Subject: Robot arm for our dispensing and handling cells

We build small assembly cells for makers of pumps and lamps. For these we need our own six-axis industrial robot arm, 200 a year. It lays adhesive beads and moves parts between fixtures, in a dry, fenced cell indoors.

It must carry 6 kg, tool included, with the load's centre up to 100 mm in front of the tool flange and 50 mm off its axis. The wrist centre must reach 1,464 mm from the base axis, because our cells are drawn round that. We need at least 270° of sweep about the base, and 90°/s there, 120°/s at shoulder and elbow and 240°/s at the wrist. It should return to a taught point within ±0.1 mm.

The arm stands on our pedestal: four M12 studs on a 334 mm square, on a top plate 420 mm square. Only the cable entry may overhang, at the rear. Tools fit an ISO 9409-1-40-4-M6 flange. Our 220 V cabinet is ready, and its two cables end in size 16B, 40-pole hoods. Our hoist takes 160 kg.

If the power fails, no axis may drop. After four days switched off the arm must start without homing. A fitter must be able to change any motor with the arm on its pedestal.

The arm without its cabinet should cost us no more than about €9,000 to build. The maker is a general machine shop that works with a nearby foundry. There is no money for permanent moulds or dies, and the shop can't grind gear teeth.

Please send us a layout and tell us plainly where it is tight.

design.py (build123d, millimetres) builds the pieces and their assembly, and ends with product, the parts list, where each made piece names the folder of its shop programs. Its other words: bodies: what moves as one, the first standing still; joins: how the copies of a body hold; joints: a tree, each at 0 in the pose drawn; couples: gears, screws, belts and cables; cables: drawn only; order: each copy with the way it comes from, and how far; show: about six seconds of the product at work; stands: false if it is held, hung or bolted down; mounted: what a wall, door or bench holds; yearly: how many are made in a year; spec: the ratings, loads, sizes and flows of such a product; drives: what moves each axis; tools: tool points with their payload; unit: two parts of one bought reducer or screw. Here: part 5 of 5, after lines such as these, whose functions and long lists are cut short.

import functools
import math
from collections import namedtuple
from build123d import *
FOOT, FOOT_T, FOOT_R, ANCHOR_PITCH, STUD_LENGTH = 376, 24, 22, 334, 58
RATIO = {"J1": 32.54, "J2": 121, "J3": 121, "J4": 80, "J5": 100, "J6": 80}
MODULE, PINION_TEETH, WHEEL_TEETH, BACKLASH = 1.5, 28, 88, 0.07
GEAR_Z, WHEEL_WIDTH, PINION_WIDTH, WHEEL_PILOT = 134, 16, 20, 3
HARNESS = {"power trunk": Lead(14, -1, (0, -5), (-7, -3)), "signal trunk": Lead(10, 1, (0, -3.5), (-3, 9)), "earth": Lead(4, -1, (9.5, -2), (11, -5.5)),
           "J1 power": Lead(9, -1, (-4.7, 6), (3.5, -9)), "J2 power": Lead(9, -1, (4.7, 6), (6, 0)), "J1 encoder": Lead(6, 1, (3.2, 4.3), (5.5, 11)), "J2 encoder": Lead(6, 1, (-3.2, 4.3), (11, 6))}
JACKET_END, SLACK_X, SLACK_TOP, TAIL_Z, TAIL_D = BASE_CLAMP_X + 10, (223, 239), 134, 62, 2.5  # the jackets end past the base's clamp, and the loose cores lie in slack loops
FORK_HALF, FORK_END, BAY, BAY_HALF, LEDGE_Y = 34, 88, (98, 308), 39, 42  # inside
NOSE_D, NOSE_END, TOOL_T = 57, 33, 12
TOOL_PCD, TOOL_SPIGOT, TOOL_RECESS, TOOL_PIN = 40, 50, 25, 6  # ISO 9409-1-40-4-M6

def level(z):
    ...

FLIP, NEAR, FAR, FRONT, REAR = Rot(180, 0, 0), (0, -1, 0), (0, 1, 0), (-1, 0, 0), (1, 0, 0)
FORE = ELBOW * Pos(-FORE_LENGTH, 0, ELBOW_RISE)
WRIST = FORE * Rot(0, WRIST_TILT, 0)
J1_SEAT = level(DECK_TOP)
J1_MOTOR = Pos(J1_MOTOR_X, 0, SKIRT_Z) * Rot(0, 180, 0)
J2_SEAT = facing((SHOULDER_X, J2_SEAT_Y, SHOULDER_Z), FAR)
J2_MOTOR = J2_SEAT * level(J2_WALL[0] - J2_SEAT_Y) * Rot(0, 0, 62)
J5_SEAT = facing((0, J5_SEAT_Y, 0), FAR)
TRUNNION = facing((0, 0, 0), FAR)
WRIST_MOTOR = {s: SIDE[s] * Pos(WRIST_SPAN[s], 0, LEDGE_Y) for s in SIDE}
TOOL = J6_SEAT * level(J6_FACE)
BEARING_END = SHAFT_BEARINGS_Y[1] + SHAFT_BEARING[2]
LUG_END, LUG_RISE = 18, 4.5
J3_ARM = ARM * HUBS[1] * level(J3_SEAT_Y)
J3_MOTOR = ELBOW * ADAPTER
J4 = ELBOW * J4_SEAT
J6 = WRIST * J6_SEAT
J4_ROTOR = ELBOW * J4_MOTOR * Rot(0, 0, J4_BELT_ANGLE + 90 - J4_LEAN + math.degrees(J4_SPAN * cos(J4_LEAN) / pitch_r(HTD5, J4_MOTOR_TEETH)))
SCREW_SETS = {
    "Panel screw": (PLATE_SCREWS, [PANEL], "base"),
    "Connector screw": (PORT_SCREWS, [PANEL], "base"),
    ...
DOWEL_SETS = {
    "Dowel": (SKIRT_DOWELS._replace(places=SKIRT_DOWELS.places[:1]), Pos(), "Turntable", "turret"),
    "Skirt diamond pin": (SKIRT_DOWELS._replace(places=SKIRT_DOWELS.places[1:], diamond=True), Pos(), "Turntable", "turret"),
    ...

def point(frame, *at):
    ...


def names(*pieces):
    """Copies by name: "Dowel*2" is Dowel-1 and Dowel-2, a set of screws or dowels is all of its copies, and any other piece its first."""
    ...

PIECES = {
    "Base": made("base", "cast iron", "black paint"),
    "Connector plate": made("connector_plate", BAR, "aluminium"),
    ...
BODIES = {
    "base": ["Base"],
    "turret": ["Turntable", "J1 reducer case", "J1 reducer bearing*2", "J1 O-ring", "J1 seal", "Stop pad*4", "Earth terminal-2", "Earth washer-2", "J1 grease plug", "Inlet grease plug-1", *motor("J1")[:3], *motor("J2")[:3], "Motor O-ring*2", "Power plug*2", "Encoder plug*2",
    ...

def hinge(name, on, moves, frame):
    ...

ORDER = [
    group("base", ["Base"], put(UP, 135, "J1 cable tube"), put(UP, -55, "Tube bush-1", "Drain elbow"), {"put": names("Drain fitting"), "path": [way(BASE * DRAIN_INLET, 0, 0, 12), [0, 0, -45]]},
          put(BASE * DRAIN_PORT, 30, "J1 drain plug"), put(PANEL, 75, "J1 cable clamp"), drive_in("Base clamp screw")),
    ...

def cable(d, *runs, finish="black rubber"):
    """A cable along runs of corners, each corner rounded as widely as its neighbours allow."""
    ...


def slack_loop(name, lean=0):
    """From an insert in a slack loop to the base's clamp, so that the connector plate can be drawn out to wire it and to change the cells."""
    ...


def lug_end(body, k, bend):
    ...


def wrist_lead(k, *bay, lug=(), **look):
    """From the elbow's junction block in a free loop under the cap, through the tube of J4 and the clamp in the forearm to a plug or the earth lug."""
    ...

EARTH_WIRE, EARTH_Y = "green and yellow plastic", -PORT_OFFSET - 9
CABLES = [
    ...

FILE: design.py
    wrist_lead(4, (286, -10, 14), (286, -LEDGE_Y - LUG_RISE, 14), lug=lug_end("forearm", 5, 18), finish=EARTH_WIRE),
    *[cable(TAIL_D, slack_loop(name)) for name in HARNESS if name != "earth"],
]

product = {
    "name": "Six-axis industrial robot arm, 6 kg, 1464 mm",
    "yearly": 200,
    "pieces": PIECES,
    "bodies": {body: names(*pieces, *[name for name, s in (SCREW_SETS | DOWEL_SETS).items() if s[-1] == body]) for body, pieces in BODIES.items()},
    "joins": [[*names(a, b), how] for a, b, how in (
        ("J1 cable tube", "Base", "press"), ("J1 seal", "Turntable", "press"), ("Input seal-1", "Turret", "press"), ("Input seal-2", "Elbow housing", "press"),
        ("Stop pin", "Elbow housing", "press"), ("Buffer", "Stop pin", "glue"), ("Roll seal", "Roll housing", "press"), ("Roll bearing inner ring", "Roll hub", "press"),
        ("J4 cable tube", "Roll hub", "press"), ("J4 cable clamp", "Forearm", "press"), ("Fork bearing inner ring", "Trunnion", "press"), ("Bevel shaft seal", "Trunnion", "press"),
        *[(dowel, s[2], "press") for name, s in DOWEL_SETS.items() for dowel in names(name)],
        *[(copy, seat, "press") for seat, *pieces in (("J1 cable tube", "Tube bush*2"), ("Forearm", "Blanking plug*4"), ("Elbow housing", "Tooling hole plug*3"), ("Elbow junction block", "Power trunk plug", "Signal trunk plug", "Lead plug*8")) for copy in names(*pieces)],
        *[(f"Coding pin-{k}", f"Connector insert-{k}", "press") for k in (1, 2)],
        *[(f"Shaft bearing {side} ring-{k}", seat, "press") for k in (1, 2) for side, seat in (("outer", "Trunnion"), ("inner", "Bevel shaft"))])],
    "joints": [
        hinge("J1", "base", "turret", J1_SEAT), hinge("J2", "turret", "upper arm", J2_SEAT), hinge("J3", "upper arm", "elbow", J3_ARM),
        hinge("J4", "elbow", "forearm", J4), hinge("J5", "forearm", "wrist", FORE * TRUNNION), hinge("J6", "wrist", "flange", J6),
        hinge("J1 input", "turret", "J1 input", level(GEAR_Z)), hinge("J1 rotor", "turret", "J1 rotor", J1_MOTOR * FLIP), hinge("J2 rotor", "turret", "J2 rotor", J2_MOTOR), hinge("J3 rotor", "elbow", "J3 rotor", J3_MOTOR),
        hinge("J4 input", "elbow", "J4 input", J4), hinge("J4 rotor", "elbow", "J4 rotor", J4_ROTOR),
        hinge("J5 input", "forearm", "J5 input", FORE * J5_SEAT), hinge("J5 rotor", "forearm", "J5 rotor", FORE * WRIST_MOTOR[-1] * FLIP),
        hinge("J6 input", "wrist", "J6 input", J6), hinge("bevel shaft", "wrist", "bevel shaft", FORE * TRUNNION * level(BEARING_END)), hinge("J6 rotor", "forearm", "J6 rotor", FORE * WRIST_MOTOR[1]),
    ],
    "couples": [
        {"follows": "J1 input", "drive": "J1", "ratio": -RATIO["J1"], "between": names("J1 reducer input", "J1 reducer carrier"), "unit": True},
        {"follows": "J1 rotor", "drive": "J1 input", "ratio": -WHEEL_TEETH / PINION_TEETH, "between": names("Pinion", "Centre wheel")},
        *[{"follows": f"{j} rotor", "drive": j, "ratio": sense * RATIO[j], "between": names(f"{j} reducer input", f"{j} reducer carrier"), "unit": True} for j, sense in (("J2", 1), ("J3", -1))],
        *[{"follows": f"{j} input", "drive": j, "ratio": -RATIO[j], "between": names(f"{j} reducer input", f"{j} reducer output"), "unit": True} for j in ("J4", "J5", "J6")],
        {"follows": "J4 rotor", "drive": "J4 input", "between": names("J4 motor pulley", "J4 pulley"), "belt": "J4 belt-1"},
        {"follows": "J5 rotor", "drive": "J5 input", "between": names("Wrist pulley-2", "Wrist pulley-1"), "belt": "J5 belt-1"},
        {"follows": "bevel shaft", "drive": "J6 input", "ratio": -1, "between": names("Mitre gear-1", "Mitre gear-2")},
        {"follows": "J6 rotor", "drive": "bevel shaft", "between": names("Wrist pulley-4", "Wrist pulley-3"), "belt": "J6 belt-1"},  # this rotor also turns by the angle of J5
    ],
    # rated and peak are the lesser of what the reducer bears and what the motor gives through it
    "drives": [{"joint": j, "by": names(f"{j} motor stator", f"{j} motor rotor"), "rated": rated, "peak": peak, "speed": speed, "brake": True, **({"with": "J5"} if j == "J6" else {})}
               for j, rated, peak, speed in (("J1", 490, 1200, 110), ("J2", 412, 1029, 146), ("J3", 167, 412, 134), ("J4", 63, 137, 273), ("J5", 22, 54, 300), ("J6", 10, 30, 342))],
    "tools": [{"on": "Tool flange-1", "at": point(WRIST * TOOL, 0, 0, TOOL_T), "payload_kg": 6}],
    "cables": CABLES,
    "order": ORDER,
    "show": [{"move": {"J1": -70, "J2": -62, "J3": 22, "J5": -54}, "seconds": 1.4}, {"move": {"J1": 20, "J6": 200}, "seconds": 1.5},
             {"move": {"J1": 90, "J2": -30, "J3": 50, "J4": 90, "J5": 65, "J6": -170}, "seconds": 1.6}, {"move": {"J4": -90, "J3": 20}, "seconds": 0.9},
             {"move": {"J1": 0, "J2": 0, "J3": 0, "J4": 0, "J5": 0, "J6": 0}, "seconds": 1.4}],
    # it is bolted down in a dry, fenced cell: the covers have no gaskets, and that of J4's belt leaves a gap at the elbow
    "stands": False,
    "mounted": names("Base", "Anchor stud*4"),
    "spec": {"grams": 145000, "volts": 220, "mates": [["Tool flange-1", f"PCD {TOOL_PCD}"], ["Base-1", f"holes {ANCHOR_PITCH}"]]},
}
